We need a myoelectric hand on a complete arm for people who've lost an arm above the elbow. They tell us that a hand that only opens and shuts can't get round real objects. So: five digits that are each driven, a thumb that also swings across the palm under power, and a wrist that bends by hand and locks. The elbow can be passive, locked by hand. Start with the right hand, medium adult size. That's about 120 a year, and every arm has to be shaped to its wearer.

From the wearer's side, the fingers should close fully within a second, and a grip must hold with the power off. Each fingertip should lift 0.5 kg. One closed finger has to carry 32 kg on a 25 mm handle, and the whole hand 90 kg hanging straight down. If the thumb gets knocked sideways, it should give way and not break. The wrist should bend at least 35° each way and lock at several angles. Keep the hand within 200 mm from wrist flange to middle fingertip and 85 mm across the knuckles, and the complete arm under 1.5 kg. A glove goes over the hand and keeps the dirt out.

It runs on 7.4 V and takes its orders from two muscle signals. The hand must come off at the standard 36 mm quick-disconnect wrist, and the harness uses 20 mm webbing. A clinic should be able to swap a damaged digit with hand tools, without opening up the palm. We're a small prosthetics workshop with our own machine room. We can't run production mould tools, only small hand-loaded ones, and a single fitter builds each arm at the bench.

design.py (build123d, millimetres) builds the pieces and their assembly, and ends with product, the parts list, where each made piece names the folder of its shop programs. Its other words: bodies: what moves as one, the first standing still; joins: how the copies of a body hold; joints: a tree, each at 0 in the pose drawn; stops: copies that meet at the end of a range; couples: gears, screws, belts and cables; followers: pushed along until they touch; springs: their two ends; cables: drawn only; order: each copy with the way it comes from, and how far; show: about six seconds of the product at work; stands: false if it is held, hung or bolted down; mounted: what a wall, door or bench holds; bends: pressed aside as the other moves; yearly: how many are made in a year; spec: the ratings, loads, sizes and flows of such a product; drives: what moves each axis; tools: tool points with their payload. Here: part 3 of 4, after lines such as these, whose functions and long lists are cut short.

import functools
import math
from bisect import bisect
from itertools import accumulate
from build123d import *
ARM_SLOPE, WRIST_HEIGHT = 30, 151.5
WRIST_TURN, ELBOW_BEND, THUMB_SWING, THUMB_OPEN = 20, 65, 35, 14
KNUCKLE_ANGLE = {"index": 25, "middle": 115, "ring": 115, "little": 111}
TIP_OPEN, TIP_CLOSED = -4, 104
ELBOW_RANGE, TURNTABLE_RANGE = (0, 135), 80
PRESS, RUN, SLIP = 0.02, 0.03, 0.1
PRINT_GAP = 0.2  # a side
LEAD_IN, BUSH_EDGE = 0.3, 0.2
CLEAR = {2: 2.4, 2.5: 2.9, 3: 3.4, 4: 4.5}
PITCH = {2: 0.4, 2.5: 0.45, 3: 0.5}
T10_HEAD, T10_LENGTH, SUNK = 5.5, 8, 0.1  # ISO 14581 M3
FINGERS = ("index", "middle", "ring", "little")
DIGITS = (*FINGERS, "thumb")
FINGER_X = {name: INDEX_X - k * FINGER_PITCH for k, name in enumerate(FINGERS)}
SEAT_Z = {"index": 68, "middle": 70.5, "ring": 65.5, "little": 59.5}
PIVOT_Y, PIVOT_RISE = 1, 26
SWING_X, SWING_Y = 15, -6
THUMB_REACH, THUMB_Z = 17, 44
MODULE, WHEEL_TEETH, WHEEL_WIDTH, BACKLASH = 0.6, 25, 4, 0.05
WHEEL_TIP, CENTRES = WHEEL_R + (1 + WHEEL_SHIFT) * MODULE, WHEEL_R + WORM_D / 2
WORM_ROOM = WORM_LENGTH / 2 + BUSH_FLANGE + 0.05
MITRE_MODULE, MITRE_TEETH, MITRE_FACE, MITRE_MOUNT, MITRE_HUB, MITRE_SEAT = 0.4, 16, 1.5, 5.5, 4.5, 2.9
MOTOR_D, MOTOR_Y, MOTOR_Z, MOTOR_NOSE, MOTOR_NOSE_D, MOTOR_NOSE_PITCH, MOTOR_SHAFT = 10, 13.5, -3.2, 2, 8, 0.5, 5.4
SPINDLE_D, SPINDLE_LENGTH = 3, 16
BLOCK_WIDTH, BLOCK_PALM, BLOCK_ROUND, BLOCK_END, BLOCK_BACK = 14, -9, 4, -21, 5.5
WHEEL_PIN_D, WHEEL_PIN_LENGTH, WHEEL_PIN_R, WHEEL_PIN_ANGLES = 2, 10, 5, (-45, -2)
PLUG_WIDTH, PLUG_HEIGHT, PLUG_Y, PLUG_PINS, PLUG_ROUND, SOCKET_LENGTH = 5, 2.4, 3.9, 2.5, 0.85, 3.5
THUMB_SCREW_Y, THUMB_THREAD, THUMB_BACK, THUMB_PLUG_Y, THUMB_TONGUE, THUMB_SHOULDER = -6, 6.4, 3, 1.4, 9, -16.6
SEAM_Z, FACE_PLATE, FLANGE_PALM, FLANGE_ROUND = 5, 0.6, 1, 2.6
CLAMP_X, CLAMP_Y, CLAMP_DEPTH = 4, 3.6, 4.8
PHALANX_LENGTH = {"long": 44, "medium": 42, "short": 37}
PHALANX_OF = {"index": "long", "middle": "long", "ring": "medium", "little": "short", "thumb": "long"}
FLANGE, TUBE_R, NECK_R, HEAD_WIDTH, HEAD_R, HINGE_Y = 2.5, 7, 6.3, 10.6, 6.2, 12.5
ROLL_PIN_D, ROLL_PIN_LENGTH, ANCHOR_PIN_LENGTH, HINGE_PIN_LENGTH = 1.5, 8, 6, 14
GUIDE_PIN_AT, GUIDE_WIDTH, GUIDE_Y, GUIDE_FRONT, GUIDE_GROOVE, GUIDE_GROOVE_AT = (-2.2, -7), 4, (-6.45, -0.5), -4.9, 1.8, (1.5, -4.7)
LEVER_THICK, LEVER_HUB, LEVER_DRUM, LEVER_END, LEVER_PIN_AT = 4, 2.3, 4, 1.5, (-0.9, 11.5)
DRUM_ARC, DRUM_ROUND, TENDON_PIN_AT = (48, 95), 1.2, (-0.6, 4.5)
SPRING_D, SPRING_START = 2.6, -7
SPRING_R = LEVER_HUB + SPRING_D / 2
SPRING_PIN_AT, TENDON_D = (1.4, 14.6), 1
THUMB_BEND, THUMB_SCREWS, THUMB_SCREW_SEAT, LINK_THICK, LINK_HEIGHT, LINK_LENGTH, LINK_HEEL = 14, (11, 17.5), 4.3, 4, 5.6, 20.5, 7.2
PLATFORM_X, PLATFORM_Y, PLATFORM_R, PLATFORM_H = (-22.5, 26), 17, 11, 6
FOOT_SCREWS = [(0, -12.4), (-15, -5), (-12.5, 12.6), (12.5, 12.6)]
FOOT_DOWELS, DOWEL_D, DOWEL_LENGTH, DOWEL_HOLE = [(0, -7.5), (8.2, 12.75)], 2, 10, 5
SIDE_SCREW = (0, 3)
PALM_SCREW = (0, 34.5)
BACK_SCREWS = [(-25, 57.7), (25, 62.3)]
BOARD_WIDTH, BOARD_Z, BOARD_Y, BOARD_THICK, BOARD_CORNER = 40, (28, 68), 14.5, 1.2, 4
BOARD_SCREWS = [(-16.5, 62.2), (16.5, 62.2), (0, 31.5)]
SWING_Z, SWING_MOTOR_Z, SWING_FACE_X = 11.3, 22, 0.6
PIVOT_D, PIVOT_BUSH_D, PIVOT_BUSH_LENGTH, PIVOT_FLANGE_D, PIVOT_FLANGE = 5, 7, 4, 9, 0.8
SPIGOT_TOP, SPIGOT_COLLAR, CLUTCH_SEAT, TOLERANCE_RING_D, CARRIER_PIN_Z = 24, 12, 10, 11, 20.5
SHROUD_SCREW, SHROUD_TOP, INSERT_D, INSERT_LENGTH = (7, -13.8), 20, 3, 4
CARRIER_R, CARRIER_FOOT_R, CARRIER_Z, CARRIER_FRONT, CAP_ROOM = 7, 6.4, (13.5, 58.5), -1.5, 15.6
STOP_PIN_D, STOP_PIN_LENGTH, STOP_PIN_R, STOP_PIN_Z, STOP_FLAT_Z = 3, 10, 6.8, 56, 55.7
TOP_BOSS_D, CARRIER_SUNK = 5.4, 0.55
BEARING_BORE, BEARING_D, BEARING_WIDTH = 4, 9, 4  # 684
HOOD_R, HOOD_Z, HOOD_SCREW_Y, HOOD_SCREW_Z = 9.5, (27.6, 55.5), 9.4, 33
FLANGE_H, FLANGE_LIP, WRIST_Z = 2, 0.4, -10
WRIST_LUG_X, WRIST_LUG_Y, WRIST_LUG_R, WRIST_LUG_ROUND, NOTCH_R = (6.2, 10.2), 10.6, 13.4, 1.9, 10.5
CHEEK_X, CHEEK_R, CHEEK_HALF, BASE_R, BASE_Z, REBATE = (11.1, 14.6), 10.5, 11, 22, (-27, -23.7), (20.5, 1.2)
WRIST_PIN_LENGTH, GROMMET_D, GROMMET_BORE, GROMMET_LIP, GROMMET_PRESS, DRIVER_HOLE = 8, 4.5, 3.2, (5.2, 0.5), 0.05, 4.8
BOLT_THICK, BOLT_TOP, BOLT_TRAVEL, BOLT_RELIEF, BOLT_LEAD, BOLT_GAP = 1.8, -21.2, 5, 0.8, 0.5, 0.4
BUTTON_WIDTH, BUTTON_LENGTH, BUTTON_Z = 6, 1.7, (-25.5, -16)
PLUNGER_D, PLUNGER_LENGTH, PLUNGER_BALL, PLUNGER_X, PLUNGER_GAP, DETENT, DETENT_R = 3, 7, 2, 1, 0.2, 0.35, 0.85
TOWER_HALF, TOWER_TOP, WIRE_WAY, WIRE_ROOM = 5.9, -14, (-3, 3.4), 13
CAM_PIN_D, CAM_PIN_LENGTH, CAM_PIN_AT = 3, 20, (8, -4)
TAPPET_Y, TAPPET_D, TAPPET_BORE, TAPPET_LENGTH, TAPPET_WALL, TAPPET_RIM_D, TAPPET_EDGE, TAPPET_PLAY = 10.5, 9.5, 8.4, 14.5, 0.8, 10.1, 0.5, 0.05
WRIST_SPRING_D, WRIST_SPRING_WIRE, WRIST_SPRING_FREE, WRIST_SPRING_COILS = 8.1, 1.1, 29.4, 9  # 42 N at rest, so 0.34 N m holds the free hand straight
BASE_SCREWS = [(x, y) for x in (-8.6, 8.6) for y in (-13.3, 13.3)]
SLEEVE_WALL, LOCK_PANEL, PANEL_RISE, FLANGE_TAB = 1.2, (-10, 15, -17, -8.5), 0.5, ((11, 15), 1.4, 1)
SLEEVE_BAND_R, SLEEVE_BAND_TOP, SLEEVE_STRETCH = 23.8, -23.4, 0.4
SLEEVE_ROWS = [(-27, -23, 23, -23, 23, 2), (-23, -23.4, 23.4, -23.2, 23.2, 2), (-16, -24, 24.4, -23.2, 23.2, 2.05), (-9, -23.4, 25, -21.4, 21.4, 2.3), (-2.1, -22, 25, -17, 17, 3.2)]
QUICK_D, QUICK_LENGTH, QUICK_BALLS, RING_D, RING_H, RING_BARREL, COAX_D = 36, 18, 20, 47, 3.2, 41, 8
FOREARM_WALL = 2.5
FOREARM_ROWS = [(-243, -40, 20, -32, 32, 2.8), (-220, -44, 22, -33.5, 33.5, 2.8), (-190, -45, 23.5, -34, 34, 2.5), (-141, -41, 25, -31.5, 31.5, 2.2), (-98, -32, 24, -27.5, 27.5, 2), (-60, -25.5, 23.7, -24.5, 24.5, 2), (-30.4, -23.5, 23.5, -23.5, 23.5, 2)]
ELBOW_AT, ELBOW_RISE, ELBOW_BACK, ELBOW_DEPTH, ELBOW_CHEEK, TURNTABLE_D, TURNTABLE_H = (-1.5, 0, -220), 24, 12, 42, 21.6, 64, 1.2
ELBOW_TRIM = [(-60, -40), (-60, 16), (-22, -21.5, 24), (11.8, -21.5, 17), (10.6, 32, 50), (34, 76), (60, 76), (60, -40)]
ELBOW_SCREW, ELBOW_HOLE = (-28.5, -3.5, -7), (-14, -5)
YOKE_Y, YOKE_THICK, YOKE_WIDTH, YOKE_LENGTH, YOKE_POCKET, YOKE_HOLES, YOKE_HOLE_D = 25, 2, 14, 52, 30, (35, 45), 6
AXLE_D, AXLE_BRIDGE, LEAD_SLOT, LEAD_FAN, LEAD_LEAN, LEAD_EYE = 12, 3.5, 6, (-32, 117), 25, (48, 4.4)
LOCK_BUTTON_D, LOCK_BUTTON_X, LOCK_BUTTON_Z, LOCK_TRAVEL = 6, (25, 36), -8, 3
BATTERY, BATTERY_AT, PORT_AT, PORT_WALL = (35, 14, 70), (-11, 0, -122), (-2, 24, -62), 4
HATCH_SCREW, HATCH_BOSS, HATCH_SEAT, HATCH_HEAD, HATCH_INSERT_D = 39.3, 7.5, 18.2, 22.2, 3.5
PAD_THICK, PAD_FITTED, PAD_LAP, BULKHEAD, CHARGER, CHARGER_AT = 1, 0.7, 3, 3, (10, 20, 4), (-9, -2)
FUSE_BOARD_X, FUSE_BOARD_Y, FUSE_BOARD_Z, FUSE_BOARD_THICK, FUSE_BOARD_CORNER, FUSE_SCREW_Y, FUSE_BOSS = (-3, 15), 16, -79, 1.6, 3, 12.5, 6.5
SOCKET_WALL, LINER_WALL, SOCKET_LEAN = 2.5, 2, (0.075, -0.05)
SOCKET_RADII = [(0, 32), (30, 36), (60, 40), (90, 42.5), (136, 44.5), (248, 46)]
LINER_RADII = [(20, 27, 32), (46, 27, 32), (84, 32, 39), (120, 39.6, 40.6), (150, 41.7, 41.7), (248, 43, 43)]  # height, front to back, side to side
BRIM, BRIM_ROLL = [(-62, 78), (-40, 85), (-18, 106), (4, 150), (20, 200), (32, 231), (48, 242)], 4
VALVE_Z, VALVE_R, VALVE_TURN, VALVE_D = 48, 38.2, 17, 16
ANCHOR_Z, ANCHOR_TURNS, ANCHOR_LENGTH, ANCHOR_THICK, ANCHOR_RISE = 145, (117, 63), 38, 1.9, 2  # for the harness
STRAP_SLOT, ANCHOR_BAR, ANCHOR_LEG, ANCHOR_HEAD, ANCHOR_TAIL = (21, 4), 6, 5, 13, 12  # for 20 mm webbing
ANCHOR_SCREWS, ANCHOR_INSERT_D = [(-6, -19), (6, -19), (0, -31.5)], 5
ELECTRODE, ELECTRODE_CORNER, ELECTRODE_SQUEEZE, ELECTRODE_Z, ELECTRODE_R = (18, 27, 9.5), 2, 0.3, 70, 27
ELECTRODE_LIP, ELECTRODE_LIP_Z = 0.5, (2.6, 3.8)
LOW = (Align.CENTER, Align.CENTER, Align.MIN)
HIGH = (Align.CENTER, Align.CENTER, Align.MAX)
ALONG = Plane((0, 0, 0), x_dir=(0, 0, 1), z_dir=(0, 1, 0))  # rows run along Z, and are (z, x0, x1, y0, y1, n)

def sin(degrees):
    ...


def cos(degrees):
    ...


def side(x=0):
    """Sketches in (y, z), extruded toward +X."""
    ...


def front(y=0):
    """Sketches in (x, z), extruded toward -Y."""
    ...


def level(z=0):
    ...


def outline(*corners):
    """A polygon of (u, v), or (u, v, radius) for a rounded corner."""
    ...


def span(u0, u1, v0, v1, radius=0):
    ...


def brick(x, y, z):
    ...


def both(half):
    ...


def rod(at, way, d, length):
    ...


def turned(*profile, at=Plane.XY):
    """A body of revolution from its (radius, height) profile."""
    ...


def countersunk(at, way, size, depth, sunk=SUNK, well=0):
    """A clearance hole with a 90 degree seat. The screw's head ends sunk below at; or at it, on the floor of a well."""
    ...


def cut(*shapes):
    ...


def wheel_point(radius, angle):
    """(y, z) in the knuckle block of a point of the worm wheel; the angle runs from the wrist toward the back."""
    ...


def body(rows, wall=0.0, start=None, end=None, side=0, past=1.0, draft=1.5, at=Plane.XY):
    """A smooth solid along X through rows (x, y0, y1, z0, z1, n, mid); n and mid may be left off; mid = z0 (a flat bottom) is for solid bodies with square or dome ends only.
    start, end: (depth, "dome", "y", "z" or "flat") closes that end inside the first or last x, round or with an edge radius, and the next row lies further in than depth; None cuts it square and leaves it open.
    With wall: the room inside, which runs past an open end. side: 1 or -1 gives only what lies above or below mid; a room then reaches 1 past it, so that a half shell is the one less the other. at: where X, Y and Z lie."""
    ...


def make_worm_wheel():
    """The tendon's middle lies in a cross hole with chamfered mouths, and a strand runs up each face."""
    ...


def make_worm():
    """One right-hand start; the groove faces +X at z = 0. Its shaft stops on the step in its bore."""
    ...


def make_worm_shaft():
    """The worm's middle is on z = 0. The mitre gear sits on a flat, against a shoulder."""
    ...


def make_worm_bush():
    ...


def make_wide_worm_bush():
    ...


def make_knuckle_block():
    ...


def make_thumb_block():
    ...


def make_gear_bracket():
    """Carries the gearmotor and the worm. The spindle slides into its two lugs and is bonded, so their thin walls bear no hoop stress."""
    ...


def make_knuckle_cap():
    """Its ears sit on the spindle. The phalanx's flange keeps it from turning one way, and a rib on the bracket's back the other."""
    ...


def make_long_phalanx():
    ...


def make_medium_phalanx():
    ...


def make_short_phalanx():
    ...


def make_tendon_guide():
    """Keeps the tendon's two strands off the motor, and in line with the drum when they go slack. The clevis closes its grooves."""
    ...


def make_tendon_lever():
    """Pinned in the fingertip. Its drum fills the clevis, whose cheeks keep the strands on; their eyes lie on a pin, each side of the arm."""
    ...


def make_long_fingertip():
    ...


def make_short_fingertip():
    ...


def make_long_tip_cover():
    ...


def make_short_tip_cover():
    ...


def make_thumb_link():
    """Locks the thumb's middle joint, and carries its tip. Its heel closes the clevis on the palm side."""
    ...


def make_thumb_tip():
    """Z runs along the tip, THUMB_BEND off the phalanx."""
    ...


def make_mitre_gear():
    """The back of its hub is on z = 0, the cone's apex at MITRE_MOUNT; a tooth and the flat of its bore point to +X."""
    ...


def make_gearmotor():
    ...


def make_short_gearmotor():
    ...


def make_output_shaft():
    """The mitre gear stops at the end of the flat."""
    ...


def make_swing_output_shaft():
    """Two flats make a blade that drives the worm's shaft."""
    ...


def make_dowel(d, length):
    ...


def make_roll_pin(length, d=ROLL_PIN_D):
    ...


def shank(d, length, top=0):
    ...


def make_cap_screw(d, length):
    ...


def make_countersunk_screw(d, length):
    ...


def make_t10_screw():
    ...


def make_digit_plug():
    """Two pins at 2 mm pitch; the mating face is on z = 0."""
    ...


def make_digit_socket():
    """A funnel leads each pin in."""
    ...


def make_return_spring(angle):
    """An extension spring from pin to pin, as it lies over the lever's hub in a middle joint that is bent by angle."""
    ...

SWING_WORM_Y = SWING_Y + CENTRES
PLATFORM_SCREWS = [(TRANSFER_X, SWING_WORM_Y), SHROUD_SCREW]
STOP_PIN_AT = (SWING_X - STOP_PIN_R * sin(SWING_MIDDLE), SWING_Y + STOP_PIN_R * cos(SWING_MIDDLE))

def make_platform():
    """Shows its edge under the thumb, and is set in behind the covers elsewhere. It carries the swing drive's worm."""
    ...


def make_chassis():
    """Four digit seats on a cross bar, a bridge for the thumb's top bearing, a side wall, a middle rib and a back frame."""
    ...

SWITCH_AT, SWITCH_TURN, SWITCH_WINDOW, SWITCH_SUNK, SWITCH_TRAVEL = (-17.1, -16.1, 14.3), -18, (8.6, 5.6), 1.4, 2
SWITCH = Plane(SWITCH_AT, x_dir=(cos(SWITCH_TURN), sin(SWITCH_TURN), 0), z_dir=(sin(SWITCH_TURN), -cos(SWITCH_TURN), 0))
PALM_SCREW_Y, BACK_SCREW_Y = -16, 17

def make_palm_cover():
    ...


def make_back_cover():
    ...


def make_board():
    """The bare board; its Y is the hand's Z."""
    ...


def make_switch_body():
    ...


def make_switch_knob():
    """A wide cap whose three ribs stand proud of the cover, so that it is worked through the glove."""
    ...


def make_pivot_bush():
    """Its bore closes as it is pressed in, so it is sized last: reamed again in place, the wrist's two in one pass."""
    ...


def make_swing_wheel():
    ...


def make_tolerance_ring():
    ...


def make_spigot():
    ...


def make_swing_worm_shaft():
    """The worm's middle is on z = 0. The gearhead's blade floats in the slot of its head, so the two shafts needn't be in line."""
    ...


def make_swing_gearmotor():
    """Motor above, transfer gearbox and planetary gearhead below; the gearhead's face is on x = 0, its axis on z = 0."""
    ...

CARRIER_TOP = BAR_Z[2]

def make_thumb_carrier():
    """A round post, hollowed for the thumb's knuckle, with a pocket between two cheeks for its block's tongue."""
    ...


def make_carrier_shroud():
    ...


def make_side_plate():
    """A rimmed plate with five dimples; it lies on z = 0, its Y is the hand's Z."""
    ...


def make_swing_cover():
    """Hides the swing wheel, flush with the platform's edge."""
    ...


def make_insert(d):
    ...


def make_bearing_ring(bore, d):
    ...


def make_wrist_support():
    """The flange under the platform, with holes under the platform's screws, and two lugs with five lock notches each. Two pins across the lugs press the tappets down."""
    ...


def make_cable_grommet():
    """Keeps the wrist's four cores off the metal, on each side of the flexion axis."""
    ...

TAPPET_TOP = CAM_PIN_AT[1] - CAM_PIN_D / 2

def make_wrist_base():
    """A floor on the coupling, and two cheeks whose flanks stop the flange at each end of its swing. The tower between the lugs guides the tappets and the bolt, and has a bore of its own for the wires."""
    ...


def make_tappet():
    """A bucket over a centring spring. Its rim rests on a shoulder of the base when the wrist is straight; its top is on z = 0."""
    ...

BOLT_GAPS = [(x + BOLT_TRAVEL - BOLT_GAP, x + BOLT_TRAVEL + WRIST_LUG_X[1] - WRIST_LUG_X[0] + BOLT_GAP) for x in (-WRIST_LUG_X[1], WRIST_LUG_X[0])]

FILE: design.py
BOLT_LEAD_END = WRIST_Z - WRIST_LUG_R


def make_lock_slider():
    """A cross bolt, drawn locked; pushed toward -X, its two gaps free the lugs. The edges that enter the notches are chamfered, and the detent's ball sits in one of two hollows."""
    low, ends, half = BASE_Z[0] + SLIP / 2, (-CHEEK_X[1], CHEEK_X[1] + BOLT_TRAVEL), BOLT_THICK / 2
    mouth = math.sqrt(DETENT * (PLUNGER_BALL - DETENT))
    with BuildPart() as part:
        add(brick(ends, both(half), (low, BOLT_TOP)))
        with BuildSketch(front()):
            for gap in BOLT_GAPS:
                add(span(*gap, BOLT_LEAD_END - BOLT_GAP, 0, BOLT_RELIEF))
            for x in (ends[0], ends[1] - 2.2 * BOLT_RELIEF):
                add(span(x, x + 2.2 * BOLT_RELIEF, BOLT_TOP - BOLT_RELIEF, 0, BOLT_RELIEF))
            with Locations([(PLUNGER_X + x, BOLT_TOP + math.sqrt(DETENT_R ** 2 - mouth ** 2)) for x in (0, BOLT_TRAVEL)]):
                Circle(DETENT_R)
        extrude(amount=BOLT_THICK, both=True, mode=Mode.SUBTRACT)
        with BuildPart(mode=Mode.PRIVATE) as lead:  # a V that ends in a cone
            with BuildSketch() as vee:
                add(outline((0, 0), *[(x, half) for x in both(half)]))
            extrude(amount=BOLT_TOP - BOLT_LEAD_END + half)
            revolve(split(vee.sketch, Plane.YZ, mode=Mode.PRIVATE), Axis.Y, 180)
        cut(*[Pos(gap[0], 0, BOLT_LEAD_END) * Rot(0, 0, turn) * Pos(0, half - BOLT_LEAD, 0) * lead.part for gap in BOLT_GAPS for turn in (0, 180)])
        for x in (ends[0] - BUTTON_LENGTH, ends[1]):
            add(brick((x, x + BUTTON_LENGTH), both(BUTTON_WIDTH / 2), BUTTON_Z))
    return part.part


def make_plunger_body():
    """Its mouth is on z = 0, and its body below."""
    with BuildPart() as part:
        Cylinder((PLUNGER_D + PRESS) / 2, PLUNGER_LENGTH, align=HIGH)
        Cylinder(PLUNGER_BALL / 2 + 0.02, PLUNGER_BALL + 0.5, align=HIGH, mode=Mode.SUBTRACT)
    return part.part


def make_plunger_ball():
    with BuildPart() as part:
        Sphere(PLUNGER_BALL / 2)
    return part.part


WRIST_SPRING_FITTED = TAPPET_TOP - TAPPET_WALL - BASE_Z[0]


def make_wrist_spring():
    """Of valve spring wire, with closed and ground ends; stress relieved, shot peened and preset to solid."""
    with BuildPart() as part:
        Cylinder(WRIST_SPRING_D / 2, WRIST_SPRING_FITTED, align=LOW)
        Cylinder(WRIST_SPRING_D / 2 - WRIST_SPRING_WIRE, WRIST_SPRING_FITTED, align=LOW, mode=Mode.SUBTRACT)
    return part.part


@functools.cache
def sleeve_skin(wall=0):
    return body(SLEEVE_ROWS, wall, draft=0, at=ALONG)


def sleeve_outside():
    low, r, (tab_x, _, tab_drop) = BASE_Z[0], SLEEVE_BAND_R, FLANGE_TAB
    with BuildPart(mode=Mode.PRIVATE) as part:
        with BuildSketch(front(-16)):
            add(span(*LOCK_PANEL, 2))
        extrude(amount=10)
        add(sleeve_skin(-PANEL_RISE), mode=Mode.INTERSECT)
        add(sleeve_skin())
        add(turned((0, low), (r - 0.5, low), (r, low + 0.5), (r, SLEEVE_BAND_TOP - 0.8), (r - 0.8, SLEEVE_BAND_TOP), (0, SLEEVE_BAND_TOP)))
        cut(brick((tab_x[0] - LEAD_IN, tab_x[1] + LEAD_IN), (-r, -WRIST_LUG_Y), (-FLANGE_H - tab_drop - SLIP, 0)))
    return part.part


def sleeve_inside():
    """Narrower than the base's rim, and a lip lies in the base's rebate."""
    (low, floor), lip, grip = BASE_Z, REBATE[0] + SLIP, BASE_R - SLEEVE_STRETCH
    with BuildPart(mode=Mode.PRIVATE) as part:
        add(sleeve_skin(SLEEVE_WALL))
        add(turned((0, low), (lip, low), (lip, low + REBATE[1]), (grip, low + REBATE[1]), (grip, floor), (2 * BASE_R, floor + BASE_R), (0, floor + BASE_R)), mode=Mode.INTERSECT)
    return part.part


def make_wrist_sleeve():
    """A soft boot: it grips the base's floor, folds as the wrist flexes, and the lock is pushed through it."""
    with BuildPart() as part:
        add(sleeve_outside())
        cut(sleeve_inside())
    return part.part


def make_quick_insert():
    """The hand's half of the quick disconnect, with its ring of balls and the coaxial socket; its top is on z = 0."""
    with BuildPart() as part:
        Cylinder(QUICK_D / 2, QUICK_LENGTH, align=HIGH)
        chamfer(part.edges().filter_by(GeomType.CIRCLE).sort_by(Axis.Z)[0], 1)
        with Locations((0, 0, 5 - QUICK_LENGTH)), PolarLocations(QUICK_D / 2 - 0.7, QUICK_BALLS, 9):
            Sphere(1.5, rotation=(0, 90, 0))
        cut(rod((0, 0, -QUICK_LENGTH), (0, 0, 1), COAX_D + SLIP, QUICK_LENGTH - 4), rod((0, 0, 0), (0, 0, -1), WIRE_ROOM, 3))
        cut(*[rod((x, y, 0), (0, 0, -1), 2.5, 7) for x, y in BASE_SCREWS])
    return part.part


def make_lamination_ring():
    """The arm's half of the quick disconnect, with the coaxial plug."""
    r, groove, floor = (QUICK_D + SLIP) / 2, 5 - QUICK_LENGTH, -QUICK_LENGTH - SLIP
    with BuildPart() as part:
        add(turned((0, -4.1), (COAX_D / 2, -4.1), (COAX_D / 2, floor), (r, floor), (r, groove - 1.4), (r + 0.85, groove - 1.4), (r + 0.85, groove + 1.4), (r, groove + 1.4), (r, -0.2), (RING_D / 2 - 0.6, -0.2), (RING_D / 2, -0.8),
                   (RING_D / 2, -0.2 - RING_H), (RING_BARREL / 2, -0.2 - RING_H), (RING_BARREL / 2, floor - 1.5), (6, floor - 1.5), (6, floor - 6), (0, floor - 6)))
    return part.part


# The arm. The forearm has the hand's Z, and the elbow bends toward its +X. The socket's Z runs up the arm.


def socket_place(bend):
    return Pos(ELBOW_AT) * Rot(0, 180 - bend, 0) * Pos(ELBOW_BACK, 0, ELBOW_RISE)


def elbow_bowl(grow=0):
    """The elbow's housing, a half ellipsoid under the turntable, with a flat on each side for the yoke."""
    with BuildPart(mode=Mode.PRIVATE) as part:
        with BuildSketch(Plane.XZ):
            with Locations((0, -TURNTABLE_H)):
                Ellipse(TURNTABLE_D / 2 - 0.5 + grow, ELBOW_DEPTH + grow)
            add(span(0, TURNTABLE_D, -2 * ELBOW_DEPTH, -TURNTABLE_H), mode=Mode.INTERSECT)
        revolve(axis=Axis.Z)
        with BuildSketch(side()):
            for way in (-1, 1):
                flat = way * (YOKE_Y - SLIP + grow)
                add(span(flat, way * TURNTABLE_D, -2 * ELBOW_DEPTH, ELBOW_CHEEK - ELBOW_RISE + PRINT_GAP - grow))
        extrude(amount=40, both=True, mode=Mode.SUBTRACT)
    return part.part


EYE_AT = (ELBOW_AT[0] - LEAD_EYE[0] * sin(LEAD_LEAN), 0, ELBOW_AT[2] + LEAD_EYE[0] * cos(LEAD_LEAN))
CHARGER_Z = BATTERY_AT[2] + BATTERY[2] / 2 + BULKHEAD
HATCH_SCREWS = [(BATTERY_AT[0], BATTERY_AT[2] + z) for z in both(HATCH_SCREW)]


@functools.cache
def forearm_skin(wall=0):
    return body(FOREARM_ROWS, wall, draft=0, at=ALONG)


def hatch_outline(gap):
    with BuildSketch(mode=Mode.PRIVATE) as sketch:
        with Locations(BATTERY_AT[::2]):
            SlotOverall(2 * HATCH_SCREW + HATCH_BOSS + 1 + 2 * gap, BATTERY[1] + 2 * (PAD_THICK + PRINT_GAP + gap), rotation=90)
    return sketch.sketch

def make_battery_hatch():
    """Flush in the forearm's back. Its two bosses bear on the bulkheads, and lap over the battery's ends."""
    with BuildPart() as part:
        add(forearm_skin())
        cut(forearm_skin(FOREARM_WALL))
        with BuildPart(mode=Mode.PRIVATE) as bosses:
            with BuildSketch(front(HATCH_SEAT)):
                for x, z in HATCH_SCREWS:
                    inward = math.copysign(2, BATTERY_AT[2] - z)
                    SlotCenterPoint((x, z + inward), (x, z), HATCH_BOSS)
            extrude(amount=-40)
            add(forearm_skin(FOREARM_WALL / 2), mode=Mode.INTERSECT)
        add(bosses.part)
        with BuildSketch(front(HATCH_SEAT)):
            add(hatch_outline(0))
        extrude(amount=-40, mode=Mode.INTERSECT)
        cut(*[countersunk((x, HATCH_HEAD, z), (0, -1, 0), 2.5, HATCH_HEAD - HATCH_SEAT, well=20) for x, z in HATCH_SCREWS])
    return part.part


def make_forearm():
    x, _, z = ELBOW_AT
    width, thick, length = BATTERY
    wrist, barrel, ring_end = FOREARM_ROWS[-1][0], RING_BARREL / 2 + SLIP, BASE_Z[0] - QUICK_LENGTH - 2
    with BuildPart() as part:
        add(forearm_skin())
        cut(forearm_skin(FOREARM_WALL))
        add(turned((barrel, wrist), (RING_D / 2 - 1, wrist), (RING_D / 2 - 1, ring_end - 2), (barrel, ring_end)))
        with BuildPart(mode=Mode.PRIVATE) as inside:  # pads and pockets for the elbow's yoke, an eye for the leads, two bulkheads that hold the battery, and posts for the fuse board
            for way in (-1, 1):
                add(brick((x - YOKE_WIDTH / 2, x + YOKE_WIDTH / 2), sorted((way * (YOKE_Y + YOKE_THICK + PRINT_GAP), way * 40)), (z + 10, z + YOKE_LENGTH + 4)))
                add(brick((x - YOKE_WIDTH / 2 - FOREARM_WALL, x + YOKE_WIDTH / 2 + FOREARM_WALL), sorted((way * (YOKE_Y - FOREARM_WALL), way * 40)), (z + YOKE_POCKET, z + YOKE_LENGTH + 4)))
            add(brick((-50, EYE_AT[0] + LEAD_EYE[1]), both(LEAD_EYE[1]), (EYE_AT[2] - 2, EYE_AT[2] + 2)))
            for way, (screw_x, screw_z) in zip((-1, 1), HATCH_SCREWS):
                add(brick((-50, 0), both(40), sorted(BATTERY_AT[2] + way * (length / 2 + reach) for reach in both(BULKHEAD))))
                add(rod((screw_x, HATCH_SEAT, screw_z), (0, -1, 0), HATCH_BOSS, 2 * INSERT_LENGTH))
            add([rod((0, y, FUSE_BOARD_Z), (0, 0, -1), FUSE_BOSS, FUSE_BOARD_Z - CHARGER_Z + 2 * BULKHEAD) for y in both(FUSE_SCREW_Y)])
            add(brick((PORT_AT[0] - 8, PORT_AT[0] + 8), (PORT_AT[1] - PORT_WALL, 40), (PORT_AT[2] - 8, PORT_AT[2] + 8)))
            add(forearm_skin(FOREARM_WALL / 2), mode=Mode.INTERSECT)
        add(inside.part)
        for way in (-1, 1):  # resin fills the holes of strap and pocket, and rivets them
            cut(brick((x - YOKE_WIDTH / 2 - PRINT_GAP, x + YOKE_WIDTH / 2 + PRINT_GAP), sorted((way * (YOKE_Y - PRINT_GAP), way * (YOKE_Y + YOKE_THICK + PRINT_GAP))), (z, z + YOKE_LENGTH + PRINT_GAP)))
            cut(*[rod((x, way * YOKE_Y, z + along), (0, -way, 0), YOKE_HOLE_D, FOREARM_WALL) for along in YOKE_HOLES])
        cut(rod((EYE_AT[0], 0, EYE_AT[2] - 2), (0, 0, 1), LEAD_EYE[1], 4))
        with Locations(BATTERY_AT):
            Box(thick + 2 * PAD_FITTED, width + 2 * PAD_FITTED, length + 2 * PAD_FITTED, mode=Mode.SUBTRACT)
        with BuildSketch(front(HATCH_SEAT)):
            add(hatch_outline(PRINT_GAP))
        extrude(amount=-40, mode=Mode.SUBTRACT)
        cut(*[rod((screw_x, HATCH_SEAT, screw_z), (0, -1, 0), HATCH_INSERT_D, INSERT_LENGTH + 1.5) for screw_x, screw_z in HATCH_SCREWS])
        cut(*[rod((0, y, FUSE_BOARD_Z), (0, 0, -1), INSERT_D, INSERT_LENGTH + 1.5) for y in both(FUSE_SCREW_Y)])
        with BuildSketch(front()):  # round cheeks, and a scoop for the bent elbow
            with Locations((x, z)):
                add(outline(*ELBOW_TRIM))
        extrude(amount=50, both=True, mode=Mode.SUBTRACT)
        cut(elbow_bowl(1).moved(socket_place(ELBOW_RANGE[0])))
        cut(rod(PORT_AT, (0, -1, 0), 8 + 2 * PRINT_GAP, 8), rod(PORT_AT, (0, 1, 0), 10.6, 10))
    return part.part


def make_elbow_yoke():
    """The forearm's half of the elbow: two perforated straps on the axle, whose middle is cut away for the leads. The elbow's centre is its zero."""
    with BuildPart() as part:
        for y in (-YOKE_Y, YOKE_Y + YOKE_THICK):
            with BuildSketch(front(y)):
                with Locations((0, YOKE_LENGTH / 2 - YOKE_WIDTH / 4)):
                    SlotOverall(YOKE_LENGTH + YOKE_WIDTH / 2, YOKE_WIDTH, rotation=90)
                with Locations([(0, along) for along in YOKE_HOLES]):
                    Circle(YOKE_HOLE_D / 2, mode=Mode.SUBTRACT)
            extrude(amount=YOKE_THICK)
        add(rod((0, -YOKE_Y, 0), (0, 1, 0), AXLE_D, 2 * YOKE_Y))
        cut(brick((-AXLE_BRIDGE, AXLE_D), both(LEAD_SLOT / 2), both(AXLE_D)))
    return part.part


def make_elbow_ball():
    """The housing with the lock; the turntable's top is on z = 0."""
    with BuildPart() as part:
        add(elbow_bowl())
        cut(rod((-ELBOW_BACK, -40, -ELBOW_RISE), (0, 1, 0), AXLE_D + SLIP, 80), rod((0, 0, 0), (0, 0, -1), 20 + SLIP, 10))
        cut(rod(ELBOW_SCREW, (-1, 0, 0), 9, 10), rod(ELBOW_SCREW, (1, 0, 0), 4, 8), rod((-40, *ELBOW_HOLE), (1, 0, 0), 3, 19))
        with BuildSketch(front()):  # the electrodes' leads cross the elbow's axis, and leave by a fan
            SlotCenterPoint((-ELBOW_BACK / 2, -ELBOW_RISE / 2 - 4), (-ELBOW_BACK, -ELBOW_RISE), LEAD_SLOT)
            with Locations((-ELBOW_BACK, -ELBOW_RISE)):
                add(outline((0, 0), *[(-ELBOW_DEPTH * sin(a), -ELBOW_DEPTH * cos(a)) for a in (LEAD_FAN[0], sum(LEAD_FAN) / 2, LEAD_FAN[1])]))
        extrude(amount=LEAD_SLOT / 2, both=True, mode=Mode.SUBTRACT)
        start = LOCK_BUTTON_X[0] - LOCK_TRAVEL
        cut(rod((start, 0, LOCK_BUTTON_Z), (1, 0, 0), LOCK_BUTTON_D + SLIP, ELBOW_DEPTH), rod((start, 0, LOCK_BUTTON_Z), (1, 0, 0), LOCK_BUTTON_D + 2 + SLIP, LOCK_TRAVEL + 2))
    return part.part


def make_elbow_lock_button():
    """At the elbow's back: one push frees the lock and stays in, the next locks it."""
    r, length = LOCK_BUTTON_D / 2, LOCK_BUTTON_X[1] - LOCK_BUTTON_X[0]
    with BuildPart() as part:
        add(turned((0, 0), (r + 1, 0), (r + 1, 2), (r, 2), (r, length - 0.5), (r - 0.5, length), (0, length)))
    return part.part


def make_turntable():
    with BuildPart() as part:
        r, collar = TURNTABLE_D / 2, TURNTABLE_D / 2 - SOCKET_WALL - 1.5
        add(turned((3.5, -9.9), (10, -9.9), (10, SLIP - TURNTABLE_H), (r, SLIP - TURNTABLE_H), (r, 0), (collar, 0), (collar, 10), (collar - 1.5, 10), (collar - 1.5, 1), (3.5, 1)))
    return part.part


def make_elbow_screw():
    with BuildPart() as part:
        add(turned((0, -8), (2, -8), (2, 0), (4, 0), (4, 1.6), (3.2, 2.4), (0, 2.4)))
        with BuildSketch(level(2.4)):
            RegularPolygon(1.5, 6, major_radius=False)
        extrude(amount=-1.8, mode=Mode.SUBTRACT)
    return part.part


def brim_line():
    return Edge.make_spline([Vector(y, z) for y, z in BRIM])


def above_brim(drop):
    line = brim_line()
    with BuildPart(mode=Mode.PRIVATE) as part:
        with BuildSketch(side()):
            with BuildLine():
                brim = Spline([line @ (k / 20) + (line % (k / 20)).rotate(Axis.Z, -90) * drop for k in range(21)])
                Polyline(brim @ 1, ((brim @ 1).X, 270), ((brim @ 0).X, 270), brim @ 0)
            make_face()
        extrude(amount=90, both=True)
    return part.part


def brim_rings(angles):
    """Closed curves along the brim, one for each angle round its rolled edge, as lists of points."""
    line = [tuple(brim_line() @ (k / 200))[:2] for k in range(201)]
    centres = []
    for angle in range(90, 450, 10):
        z = 150
        for _ in range(30):
            r = between(SOCKET_RADII, z) + 1 - BRIM_ROLL
            x, y = leaning(z)[0] + r * cos(angle), leaning(z)[1] + r * sin(angle)
            z = between(line, y)
        centres.append(Vector(x, y, z))
    frames = []
    for k, at in enumerate(centres):
        heading = (centres[(k + 1) % len(centres)] - centres[k - 1]).normalized()
        up = (at - Vector(*leaning(at.Z), at.Z)).cross(heading).normalized()
        frames.append((at, heading.cross(up), up))
    return [[at + (out * cos(a) + up * sin(a)) * BRIM_ROLL for at, out, up in frames] for a in angles]


def liner_rings(edge, wall):
    """Closed curves of the inner socket's wall, from its round end up to the ring edge."""
    end, knee = LINER_RADII[0][0] + wall, LINER_RADII[1][0]
    polar = [(math.degrees(math.atan2(p.Y - leaning(p.Z)[1], p.X - leaning(p.Z)[0])), p.Z) for p in edge]

    def on_wall(angle, z, share=1):
        a, b = (between([(row[0], row[k]) for row in LINER_RADII], max(z, knee)) - wall for k in (1, 2))
        r = share * a * b / math.hypot(b * cos(angle), a * sin(angle))
        return Vector(leaning(z)[0] + r * cos(angle), leaning(z)[1] + r * sin(angle), z)

    dome = [[on_wall(angle, knee - (knee - end) * cos(a), sin(a)) for angle, _ in polar] for a in (15, 35, 55, 75)]
    return [*dome, *[[on_wall(angle, knee + (top - knee) * k / 7) for angle, top in polar] for k in range(7)], edge]


def between(rows, x):
    (x0, y0), (x1, y1) = rows[(k := min(max(bisect(rows, (x,)), 1), len(rows) - 1)) - 1], rows[k]
    return y0 + (y1 - y0) * (x - x0) / (x1 - x0)


def leaning(z):
    return SOCKET_LEAN[0] * z, SOCKET_LEAN[1] * z


def socket_rows(radii):
    return [(z, leaning(z)[0] - r[0], leaning(z)[0] + r[0], leaning(z)[1] - r[-1], leaning(z)[1] + r[-1], 2) for z, *r in radii]


VALVE = Plane((leaning(VALVE_Z)[0] - VALVE_R * cos(VALVE_TURN), leaning(VALVE_Z)[1] + VALVE_R * sin(VALVE_TURN), VALVE_Z), z_dir=(-cos(VALVE_TURN), sin(VALVE_TURN), -0.05))


def anchor_seat(turn):
    """The face of a pad on the socket: Y runs up the wall, and Z points out."""
    out, across = Vector(cos(turn), sin(turn)), Vector(-sin(turn), cos(turn))
    top, foot = (Vector(*leaning(z), z) + out * between(SOCKET_RADII, z) for z in (ANCHOR_Z, ANCHOR_Z - ANCHOR_LENGTH))
    return Plane(top, x_dir=across, z_dir=across.cross(top - foot)).offset(ANCHOR_RISE)


ANCHORS = [anchor_seat(turn) for turn in ANCHOR_TURNS]


def anchor_outline():
    half, tail = STRAP_SLOT[0] / 2 + ANCHOR_LEG, ANCHOR_TAIL / 2
    right = [(tail, -ANCHOR_LENGTH, 5), (half, -ANCHOR_HEAD, 4), (half, 0, 3)]
    return outline(*right, *[(-x, y, r) for x, y, r in right[::-1]])


def make_harness_anchor():
    """A stainless plate whose slotted head stands off the wall, so that a strap goes round its bar. Its top edge is on y = 0."""
    with BuildPart() as part:
        with BuildSketch():
            add(anchor_outline())
            with Locations((0, -ANCHOR_BAR - STRAP_SLOT[1] / 2)):
                RectangleRounded(*STRAP_SLOT, 1.5, mode=Mode.SUBTRACT)
            with Locations(ANCHOR_SCREWS):
                Circle(CLEAR[4] / 2, mode=Mode.SUBTRACT)
        extrude(amount=ANCHOR_THICK)
    return part.part


def make_button_screw(d, length):
    """ISO 7380."""
    rim, flat, top = 0.95 * d, 0.4 * d, 0.55 * d
    with BuildPart() as part:
        with BuildSketch(Plane.XZ):
            with BuildLine():
                Polyline((flat, top), (0, top), *shank(d, length), (rim, 0), (rim, 0.08 * d))
                RadiusArc((rim, 0.08 * d), (flat, top), -d)
            make_face()
        revolve(axis=Axis.Z)
        with BuildSketch(level(top)):
            RegularPolygon(5 * d / 16, 6, major_radius=False)
        extrude(amount=-d / 3, mode=Mode.SUBTRACT)
    return part.part


def make_socket():
    collar, pad = TURNTABLE_D / 2 - SOCKET_WALL - 1.5 + SLIP, ANCHOR_RISE + 2 * SOCKET_WALL
    with BuildPart() as part:
        add(body(socket_rows(SOCKET_RADII), draft=0, at=ALONG))
        with BuildSketch(*ANCHORS):  # a flat pad under each anchor's tail
            add(anchor_outline())
            add(span(*both(STRAP_SLOT[0]), -ANCHOR_HEAD, 0), mode=Mode.SUBTRACT)
        extrude(amount=-pad)
        cut(body(socket_rows(SOCKET_RADII), SOCKET_WALL, draft=0, at=ALONG))
        add(turned((collar, 0), (TURNTABLE_D / 2 - 1, 0), (TURNTABLE_D / 2 - 0.2, 12), (collar, 10)))
        cut(above_brim(BRIM_ROLL + PRINT_GAP))
        cut(rod(VALVE.origin, -VALVE.z_dir, VALVE_D - 3 + PRINT_GAP, 10), rod(VALVE.origin, VALVE.z_dir, VALVE_D + 0.6, 10))
        with BuildSketch(*ANCHORS):
            with Locations(ANCHOR_SCREWS):
                Circle(ANCHOR_INSERT_D / 2)
        extrude(amount=-pad, mode=Mode.SUBTRACT)
    return part.part


ELECTRODES = [Plane((leaning(ELECTRODE_Z)[0] + way * ELECTRODE_R, leaning(ELECTRODE_Z)[1], ELECTRODE_Z), x_dir=(0, 1, 0), z_dir=(way, 0, SOCKET_LEAN[0] * -way - 0.1)) for way in (-1, 1)]


def make_inner_socket():
    """Its edge is rolled over the outer socket's. Lower down it leaves room for the electrodes, whose soft frames seal in two windows."""
    roll = brim_rings(range(-86, 250, 42))
    strips = (liner_rings(roll[0], 0), roll, liner_rings(roll[-1], LINER_WALL)[::-1])
    ribs = [Wire([Edge.make_spline([ring[k] for ring in rings], parameters=list(range(len(rings)))) for rings in strips]) for k in range(len(roll[0]))]
    half = len(ribs) // 2
    faces = [face for some in (ribs[:half + 1], [*ribs[half:], ribs[0]]) for face in Shell.make_loft(some).faces()]
    ends = [Face(Wire([e for face in faces for e in face.edges() if all(abs((e @ t).Z - ring[0].Z) < 0.001 for t in (0, 0.5, 1))])) for ring in (strips[0][0], strips[2][-1])]
    with BuildPart() as part:
        add(Solid(Shell([*faces, *ends])).fix())
        cut(rod(VALVE.origin, -VALVE.z_dir, 6, 20))
        with BuildSketch(*ELECTRODES):
            RectangleRounded(ELECTRODE[0] - 2 * ELECTRODE_SQUEEZE, ELECTRODE[1] - 2 * ELECTRODE_SQUEEZE, ELECTRODE_CORNER - ELECTRODE_SQUEEZE)
        extrude(amount=10, both=True, mode=Mode.SUBTRACT)
    return part.part


def make_valve():
    with BuildPart() as part:
        add(turned((0, -13), (2.9, -13), (2.9, -4), ((VALVE_D - 3) / 2, -4), ((VALVE_D - 3) / 2, 0), (VALVE_D / 2, 0), (VALVE_D / 2, 1.5), (VALVE_D / 2 - 1.5, 2.6), (0, 3)))
    return part.part


def make_electrode():
    """The contact face is on z = 0. The frame's lip lies behind the liner, so suction draws it tight."""
    with BuildPart() as part:
        Box(*ELECTRODE, align=LOW)
        fillet(part.edges().filter_by(Axis.Z), ELECTRODE_CORNER)
        with BuildSketch(level(ELECTRODE_LIP_Z[0])):
            RectangleRounded(ELECTRODE[0] + 2 * ELECTRODE_LIP, ELECTRODE[1] + 2 * ELECTRODE_LIP, ELECTRODE_CORNER + ELECTRODE_LIP)
        extrude(amount=ELECTRODE_LIP_Z[1] - ELECTRODE_LIP_Z[0])
        with GridLocations(0, 9, 1, 3):
            Box(12, 4, 0.6, align=HIGH)
    return part.part


def make_battery():
    with BuildPart() as part:
        Box(BATTERY[1], BATTERY[0], BATTERY[2])
        fillet(part.edges().filter_by(Axis.Z), 3)
        add(brick(both(4), (BATTERY[0] / 2, BATTERY[0] / 2 + 0.4), (-28, -8)))  # pull tab
    return part.part


def make_battery_pad():
    """A foam cap on the battery's end, which is on z = 0. Between the two caps the cells are free to swell."""
    width, thick, _ = BATTERY
    with BuildPart() as part:
        with BuildSketch(level(PAD_THICK)):
            RectangleRounded(thick + 2 * PAD_THICK, width + 2 * PAD_THICK, 3 + PAD_THICK)
        extrude(amount=-PAD_THICK - PAD_LAP)
        with BuildSketch():
            RectangleRounded(thick, width, 3)
        extrude(amount=-PAD_LAP, mode=Mode.SUBTRACT)
    return part.part


def fuse_board_corners(inset=0):
    (x0, x1), y, corner = FUSE_BOARD_X, FUSE_BOARD_Y - inset, FUSE_BOARD_CORNER
    upper = [(x1 - inset, y - corner), (x1 - inset - corner, y), (x0 + inset, y)]
    return [*upper, *[(u, -v) for u, v in upper[::-1]]]


def make_fuse_board():
    """The bare board between the battery and the wrist. Its cut corners pass the forearm's bore for the wrist."""
    with BuildPart() as part:
        with BuildSketch():
            add(outline(*fuse_board_corners()))
            with Locations([(0, y) for y in both(FUSE_SCREW_Y)]):
                Circle(1.1, mode=Mode.SUBTRACT)
        extrude(amount=FUSE_BOARD_THICK)
    return part.part


def make_charger():
    with BuildPart() as part:
        Box(*CHARGER, align=LOW)
        fillet(part.edges().filter_by(Axis.Z), 1)
    return part.part


def make_thin_nut(d, flats, height):
    with BuildPart() as part:
        with BuildSketch():
            RegularPolygon(flats / 2, 6, major_radius=False)
            Circle(d / 2, mode=Mode.SUBTRACT)
        extrude(amount=height)
    return part.part


def make_charge_port():
    with BuildPart() as part:
        add(turned((0, -13), (3.25, -13), (3.25, -8), (4, -8), (4, 0), (5, 0), (5, 2), (2.8, 2), (2.8, -7), (1, -7), (1, 0), (0, 0)))
    return part.part


# Places in the world, built on the hand's frame

HAND = Pos(0, 0, WRIST_HEIGHT) * Rot(0, ARM_SLOPE - 90, 0)
ARM = HAND * Rot(0, 0, WRIST_TURN)
UPPER = ARM * socket_place(ELBOW_BEND)
SWING = HAND * Pos(SWING_X, SWING_Y, 0) * Rot(0, 0, THUMB_SWING)
ANGLE = {**KNUCKLE_ANGLE, "thumb": THUMB_OPEN}
TIP_ANGLE = {name: TIP_OPEN if name == "index" else TIP_CLOSED for name in FINGERS}
BLOCK = {name: HAND * Pos(FINGER_X[name], PIVOT_Y, SEAT_Z[name] + PIVOT_RISE) for name in FINGERS}
BLOCK["thumb"] = SWING * Plane((0, -THUMB_REACH, THUMB_Z), x_dir=(-1, 0, 0), z_dir=(0, -1, 0)).location
DIGIT = {name: BLOCK[name] * Rot(ANGLE[name], 0, 0) for name in DIGITS}
HINGE = {name: DIGIT[name] * Pos(0, HINGE_Y, PHALANX_LENGTH[PHALANX_OF[name]]) for name in DIGITS}
TIP = {name: HINGE[name] * Rot(TIP_ANGLE[name], 0, 0) for name in FINGERS}
TIP["thumb"] = HINGE["thumb"] * Rot(THUMB_BEND, 0, 0)
SWING_WORM = HAND * Plane((SWING_X, SWING_WORM_Y, SWING_Z), x_dir=(0, -1, 0), z_dir=(-1, 0, 0)).location
WORM = {name: DIGIT[name] * Plane((0, 0, -CENTRES), x_dir=(0, 0, 1), z_dir=(0, 1, 0)).location for name in DIGITS}
WORM["swing"] = SWING_WORM
MOTOR = {name: DIGIT[name] * Pos(0, MOTOR_Y, MOTOR_Z) for name in DIGITS}
BOARD = HAND * Plane((0, BOARD_Y, BOARD_Z[0]), x_dir=(-1, 0, 0), z_dir=(0, 1, 0)).location
FUSE_BOARD = ARM * Pos(0, 0, FUSE_BOARD_Z)
PLUNGER = HAND * Plane((PLUNGER_X, 0, BOLT_TOP + PLUNGER_GAP), z_dir=(0, 0, -1)).location
LOCK_BUTTON = UPPER * Plane((LOCK_BUTTON_X[0], 0, LOCK_BUTTON_Z), z_dir=(1, 0, 0)).location
MITRE_TURN = 180 / MITRE_TEETH


def facing(at, way):
    """A place whose Z points along way."""
    return Plane(at, z_dir=way).location


def across(y, z, length):
    """The place of a pin that lies along X, centred."""
    return facing((-length / 2, y, z), (1, 0, 0))


if __name__ == "__main__":
    wheel, worm, worm_bush, bracket, cap, mitre, shaft = make_worm_wheel(), make_worm(), make_worm_bush(), make_gear_bracket(), make_knuckle_cap(), make_mitre_gear(), make_output_shaft()
    block, long_phalanx, long_motor, long_tip, long_cover = make_knuckle_block(), make_long_phalanx(), make_gearmotor(), make_long_fingertip(), make_long_tip_cover()
    spindle, wheel_pin, worm_shaft, wrist_pin = make_dowel(SPINDLE_D, SPINDLE_LENGTH), make_roll_pin(WHEEL_PIN_LENGTH, WHEEL_PIN_D), make_worm_shaft(), make_dowel(PIVOT_D, WRIST_PIN_LENGTH)
    roll_pin, guide, lever, bent_spring, plug, socket = make_roll_pin(ROLL_PIN_LENGTH), make_tendon_guide(), make_tendon_lever(), make_return_spring(TIP_CLOSED), make_digit_plug(), make_digit_socket()
    m2x6, m2x5, t10, sunk2x6, sunk2x10, sunk25x8, sunk25x12 = make_cap_screw(2, 6), make_cap_screw(2, 5), make_t10_screw(), make_countersunk_screw(2, 6), make_countersunk_screw(2, 10), make_countersunk_screw(2.5, 8), make_countersunk_screw(2.5, 12)
    pivot_bush, wide_bush, wrist_spring, tappet, grommet, electrode, battery_pad = make_pivot_bush(), make_wide_worm_bush(), make_wrist_spring(), make_tappet(), make_cable_grommet(), make_electrode(), make_battery_pad()
    cam_pin, foot_dowel, tendon_pin = make_dowel(CAM_PIN_D, CAM_PIN_LENGTH), make_dowel(DOWEL_D, DOWEL_LENGTH), make_roll_pin(LEVER_THICK)
    hinge_pin, anchor_pin, hatch_insert, m25x8 = make_dowel(SPINDLE_D, HINGE_PIN_LENGTH), make_roll_pin(ANCHOR_PIN_LENGTH), make_insert(2.5), make_cap_screw(2.5, 8)
    harness_anchor, anchor_insert, anchor_screw, m2_insert = make_harness_anchor(), make_insert(4), make_button_screw(4, 6), make_insert(2)
    plug_y = {name: THUMB_PLUG_Y if name == "thumb" else PLUG_Y for name in DIGITS}
    assembly = Compound(children=[
        UPPER * make_socket(),  # Socket-1
        *[UPPER * seat.location * harness_anchor for seat in ANCHORS],  # Harness anchor
        *[UPPER * seat.location * Pos(x, y, 0) * anchor_insert for seat in ANCHORS for x, y in ANCHOR_SCREWS],  # Anchor insert
        *[UPPER * seat.location * Pos(x, y, ANCHOR_THICK) * anchor_screw for seat in ANCHORS for x, y in ANCHOR_SCREWS],  # Anchor screw
        UPPER * make_inner_socket(),  # Inner socket-1
        UPPER * VALVE.location * make_valve(),  # Valve-1
        *[UPPER * at.location * electrode for at in ELECTRODES],  # Electrode
        UPPER * make_turntable(),  # Turntable-1
        UPPER * make_elbow_ball(),  # Elbow ball-1
        UPPER * facing(ELBOW_SCREW, (-1, 0, 0)) * make_elbow_screw(),  # Elbow friction screw-1
        LOCK_BUTTON * make_elbow_lock_button(),  # Elbow lock button-1
        ARM * Pos(ELBOW_AT) * make_elbow_yoke(),  # Elbow yoke-1
        ARM * make_forearm(),  # Forearm-1
        ARM * Pos(BATTERY_AT) * make_battery(),  # Battery-1
        *[ARM * Pos(BATTERY_AT) * Rot(turn, 0, 0) * Pos(0, 0, BATTERY[2] / 2) * battery_pad for turn in (0, 180)],  # Battery pad
        ARM * Pos(*CHARGER_AT, CHARGER_Z) * make_charger(),  # Charger-1
        FUSE_BOARD * make_fuse_board(),  # Fuse board-1
        *[FUSE_BOARD * Pos(0, y, 0) * m2_insert for y in both(FUSE_SCREW_Y)],  # Fuse board insert
        *[FUSE_BOARD * Pos(0, y, FUSE_BOARD_THICK) * m2x5 for y in both(FUSE_SCREW_Y)],  # Fuse board screw
        ARM * make_battery_hatch(),  # Battery hatch-1
        *[ARM * facing((x, HATCH_SEAT, z), (0, 1, 0)) * hatch_insert for x, z in HATCH_SCREWS],  # Hatch insert
        *[ARM * facing((x, HATCH_HEAD, z), (0, 1, 0)) * sunk25x8 for x, z in HATCH_SCREWS],  # Hatch screw
        ARM * facing(PORT_AT, (0, 1, 0)) * make_charge_port(),  # Charge port-1
        ARM * Pos(0, -PORT_WALL, 0) * facing(PORT_AT, (0, -1, 0)) * make_thin_nut(8, 13, 4),  # Charge port nut-1
        ARM * Pos(0, 0, BASE_Z[0]) * make_lamination_ring(),  # Lamination ring-1
        HAND * Pos(0, 0, BASE_Z[0]) * make_quick_insert(),  # Quick disconnect insert-1
        HAND * make_wrist_base(),  # Wrist base-1
        *[HAND * Pos(x, y, BASE_Z[1]) * m25x8 for x, y in BASE_SCREWS],  # Base screw
        HAND * make_lock_slider(),  # Lock slider-1
        PLUNGER * make_plunger_body(),  # Detent plunger-1
        PLUNGER * Pos(0, 0, PLUNGER_GAP + DETENT - PLUNGER_BALL / 2) * make_plunger_ball(),  # Detent ball-1
        *[HAND * Pos(0, y, BASE_Z[0]) * wrist_spring for y in both(TAPPET_Y)],  # Wrist spring
        *[HAND * Pos(0, y, TAPPET_TOP) * tappet for y in both(TAPPET_Y)],  # Tappet
        *[HAND * across(y, CAM_PIN_AT[1], CAM_PIN_LENGTH) * cam_pin for y in both(CAM_PIN_AT[0])],  # Cam pin
        *[HAND * facing((way * CHEEK_X[1], 0, WRIST_Z), (-way, 0, 0)) * wrist_pin for way in (-1, 1)],  # Wrist pin
        HAND * make_wrist_sleeve(),  # Wrist sleeve-1
        HAND * make_wrist_support(),  # Wrist support-1
        *[HAND * Pos(at) * grommet for at in ((0, 0, 0), (*WIRE_WAY, TOWER_TOP + GROMMET_LIP[1]))],  # Cable grommet
        *[HAND * facing((way * WRIST_LUG_X[1], 0, WRIST_Z), (way, 0, 0)) * pivot_bush for way in (-1, 1)],  # Pivot bush
        HAND * Pos(SWING_X, SWING_Y, PLATFORM_H) * pivot_bush,  # Pivot bush-3
        *[HAND * facing((x, y, SUNK - FLANGE_H), (0, 0, -1)) * sunk25x12 for x, y in FOOT_SCREWS],  # Foot screw
        HAND * make_platform(),  # Platform-1
        *[HAND * Pos(x, y, 0) * foot_dowel for x, y in FOOT_DOWELS],  # Foot dowel
        HAND * make_chassis(),  # Chassis-1
        HAND * Pos(*STOP_PIN_AT, STOP_PIN_Z) * make_dowel(STOP_PIN_D, STOP_PIN_LENGTH),  # Swing stop pin-1
        BOARD * make_board(),  # Control board-1
        *[HAND * facing((x, BOARD_Y + BOARD_THICK, z), (0, 1, 0)) * m2x5 for x, z in BOARD_SCREWS],  # Board screw
        HAND * make_palm_cover(),  # Palm cover-1
        HAND * facing((PALM_SCREW[0], PALM_SCREW_Y, PALM_SCREW[1]), (0, -1, 0)) * t10,  # Palm screw-1
        HAND * SWITCH.location * Pos(0, 0, -SWITCH_SUNK) * make_switch_body(),  # Power switch-1
        HAND * SWITCH.location * Pos(SWITCH_TRAVEL / 2, 0, -SWITCH_SUNK) * make_switch_knob(),  # Switch knob-1
        HAND * make_back_cover(),  # Back cover-1
        *[HAND * facing((x, BACK_SCREW_Y, z), (0, 1, 0)) * sunk25x8 for x, z in BACK_SCREWS],  # Back screw
        HAND * facing((PLATFORM_X[0], *SIDE_SCREW), (-1, 0, 0)) * sunk2x6,  # Side screw-1
        HAND * Pos(SWING_FACE_X, SWING_WORM_Y, SWING_Z) * make_swing_gearmotor(),  # Swing gearmotor-1
        HAND * Plane((SWING_FACE_X, SWING_WORM_Y, SWING_Z), x_dir=(0, 1, 0), z_dir=(-1, 0, 0)).location * make_swing_output_shaft(),  # Swing gearmotor shaft-1
        SWING_WORM * make_swing_worm_shaft(),  # Swing worm shaft-1
        *[HAND * facing((*at, SUNK), (0, 0, -1)) * sunk2x10 for at in PLATFORM_SCREWS],  # Platform screw

        HAND * make_swing_cover(),  # Swing cover-1
        HAND * facing((*SHROUD_SCREW, PLATFORM_H), (0, 0, -1)) * m2_insert,  # Cover insert-1
        SWING * make_spigot(),  # Spigot-1
        SWING * Pos(0, 0, SWING_Z) * make_tolerance_ring(),  # Slip ring clutch-1
        HAND * Pos(SWING_X, SWING_Y, SWING_Z) * Rot(0, 0, 90) * make_swing_wheel(),  # Swing wheel-1
        SWING * make_thumb_carrier(),  # Thumb carrier-1
        SWING * across(0, CARRIER_PIN_Z, 0) * wheel_pin,  # Carrier pin-1
        SWING * Pos(0, 0, CARRIER_TOP) * make_bearing_ring(BEARING_BORE, 5.6),  # Top bearing inner ring-1
        SWING * Pos(0, 0, CARRIER_TOP) * make_bearing_ring(5.7, BEARING_D),  # Top bearing outer ring-1
        SWING * make_carrier_shroud(),  # Carrier shroud-1
        SWING * facing((0, HOOD_SCREW_Y, HOOD_SCREW_Z), (0, 1, 0)) * sunk2x6,  # Shroud screw-1
        SWING * Plane((-HOOD_R, 0, 0), x_dir=(0, -1, 0), z_dir=(-1, 0, 0)).location * make_side_plate(),  # Side plate-1
        *[BLOCK[n] * block for n in FINGERS],  # Knuckle block
        BLOCK["thumb"] * make_thumb_block(),  # Thumb block-1
        *[BLOCK[n] * facing((0, BLOCK_PALM + SUNK, -PIVOT_RISE), (0, -1, 0)) * t10 for n in FINGERS],  # Digit screw
        SWING * facing((0, CARRIER_R - CARRIER_SUNK, THUMB_Z - THUMB_SCREW_Y), (0, 1, 0)) * t10,  # Digit screw-5
        *[BLOCK[n] * Pos(0, plug_y[n], BLOCK_END) * plug for n in DIGITS],  # Digit plug
        *[BLOCK[n] * Pos(0, plug_y[n], BLOCK_END) * socket for n in DIGITS],  # Digit socket
        *[BLOCK[n] * Rot(0, 90, 0) * wheel for n in DIGITS],  # Worm wheel
        *[BLOCK[n] * across(*wheel_point(WHEEL_PIN_R, a), 0) * wheel_pin for n in DIGITS for a in WHEEL_PIN_ANGLES],  # Wheel pin
        *[DIGIT[n] * across(0, 0, SPINDLE_LENGTH) * spindle for n in DIGITS],  # Spindle
        *[DIGIT[n] * bracket for n in DIGITS],  # Gear bracket
        *[WORM[n] * facing((0, 0, -WORM_ROOM), (0, 0, 1)) * worm_bush for n in WORM],  # Worm bush
        *[WORM[n] * facing((0, 0, WORM_ROOM), (0, 0, -1)) * wide_bush for n in WORM],  # Wide worm bush
        *[WORM[n] * Rot(0, 0, WHEEL_TEETH * ANGLE.get(n, 0)) * worm for n in WORM],  # Worm
        *[WORM[n] * worm_shaft for n in DIGITS],  # Worm shaft
        *[WORM[n] * Pos(0, 0, MOTOR_Y - MITRE_MOUNT) * mitre for n in DIGITS],  # Mitre gear
        *[DIGIT[n] * Plane((0, MOTOR_Y, MITRE_MOUNT - CENTRES), x_dir=(0, -1, 0), z_dir=(0, 0, -1)).location * Rot(0, 0, MITRE_TURN) * mitre for n in DIGITS],  # Mitre gear
        *[MOTOR[n] * long_motor for n in DIGITS if n != "little"],  # Gearmotor
        *[MOTOR[n] * Rot(0, 0, -90 - MITRE_TURN) * shaft for n in DIGITS if n != "little"],  # Gearmotor shaft
        MOTOR["little"] * make_short_gearmotor(),  # Short gearmotor-1
        MOTOR["little"] * Rot(0, 0, -90 - MITRE_TURN) * shaft,  # Short gearmotor shaft-1
        *[DIGIT[n] * cap for n in DIGITS],  # Knuckle cap
        *[DIGIT[n] * long_phalanx for n in ("index", "middle", "thumb")],  # Long phalanx
        DIGIT["ring"] * make_medium_phalanx(),  # Medium phalanx-1
        DIGIT["little"] * make_short_phalanx(),  # Short phalanx-1
        *[DIGIT[n] * Pos(x, CLAMP_Y, SEAM_Z + FLANGE) * m2x6 for n in DIGITS for x in both(CLAMP_X)],  # Phalanx screw
        *[HINGE[n] * across(0, 0, HINGE_PIN_LENGTH) * hinge_pin for n in DIGITS],  # Hinge pin
        *[HINGE[n] * guide for n in FINGERS],  # Tendon guide
        *[HINGE[n] * across(*GUIDE_PIN_AT, 0) * roll_pin for n in FINGERS],  # Guide pin
        HINGE["thumb"] * across(*GUIDE_PIN_AT, 0) * roll_pin,  # Link pin-1
        *[HINGE[n] * across(SPRING_R, SPRING_START, 0) * roll_pin for n in FINGERS],  # Spring pin
        *[TIP[n] * across(*SPRING_PIN_AT, 0) * anchor_pin for n in FINGERS],  # Spring anchor
        *[TIP[n] * lever for n in FINGERS],  # Tendon lever
        *[TIP[n] * across(*TENDON_PIN_AT, 0) * tendon_pin for n in FINGERS],  # Tendon pin
        *[TIP[n] * across(*LEVER_PIN_AT, 0) * roll_pin for n in FINGERS],  # Lever pin
        HINGE["index"] * make_return_spring(TIP_OPEN),  # Index return spring-1
        *[HINGE[n] * bent_spring for n in FINGERS[1:]],  # Return spring
        *[TIP[n] * long_tip for n in FINGERS[:3]],  # Long fingertip
        TIP["little"] * make_short_fingertip(),  # Short fingertip-1
        TIP["index"] * long_cover,  # Index finger cover-1
        *[TIP[n] * long_cover for n in FINGERS[1:3]],  # Long finger cover
        TIP["little"] * make_short_tip_cover(),  # Short finger cover-1
        HINGE["thumb"] * make_thumb_link(),  # Thumb link-1
        TIP["thumb"] * make_thumb_tip(),  # Thumb tip-1
        *[TIP["thumb"] * facing((THUMB_SCREW_SEAT, 0, z), (1, 0, 0)) * m2x6 for z in THUMB_SCREWS],  # Thumb tip screw
    ])


# The product


def point(place, at=(0, 0, 0)):
    return [round(v, 4) for v in (place * Pos(at)).position]


def way(place, direction):
    return [round(v, 6) for v in (place * Pos(direction)).position - place.position]


def made(folder, material, finish, **more):
    return {"folder": folder, "material": material, "finish": finish, **more}


def bought(name, material, finish, grams, **more):
    return {"bought": name, "material": material, "finish": finish, "grams": grams, **more}


def thread(male, d, start, end, pitch=None):
    return {"male": male, "d": d, "pitch": pitch or PITCH[d], "from": start, "to": end}


def copies(name, count, first=1):
    return [f"{name}-{k}" for k in range(first, first + count)]


X, Y, Z, BACK_X, BACK_Y, BACK_Z = (1, 0, 0), (0, 1, 0), (0, 0, 1), (-1, 0, 0), (0, -1, 0), (0, 0, -1)
STRONG, ALLOY, BRONZE, STAINLESS, STEEL, ACETAL = "aluminium 7075-T6", "aluminium 6061-T6", "phosphor bronze", "stainless steel 303", "alloy steel 42CrMo4", "acetal (POM)"
HARD_STAINLESS = "stainless steel 420"
SILVER, BLACK, NYLON, GREY, TAN = "aluminium", "#202024 paint", "#202024 plastic", "#8c8e92 plastic", "#e8b083 paint"
WINDING = "7.4 V, 30000 rpm, 2.25 mNm/A"
GEARMOTOR = f"coreless DC motor 10 x 19 mm, {WINDING}, 3.1 ohm, 31 uH, 0.9 mNm continuous, with planetary gearbox 64:1"
SHORT_GEARMOTOR = f"coreless DC motor 10 x 14 mm, {WINDING}, 4.6 ohm, 46 uH, 0.7 mNm continuous, with planetary gearbox 64:1"
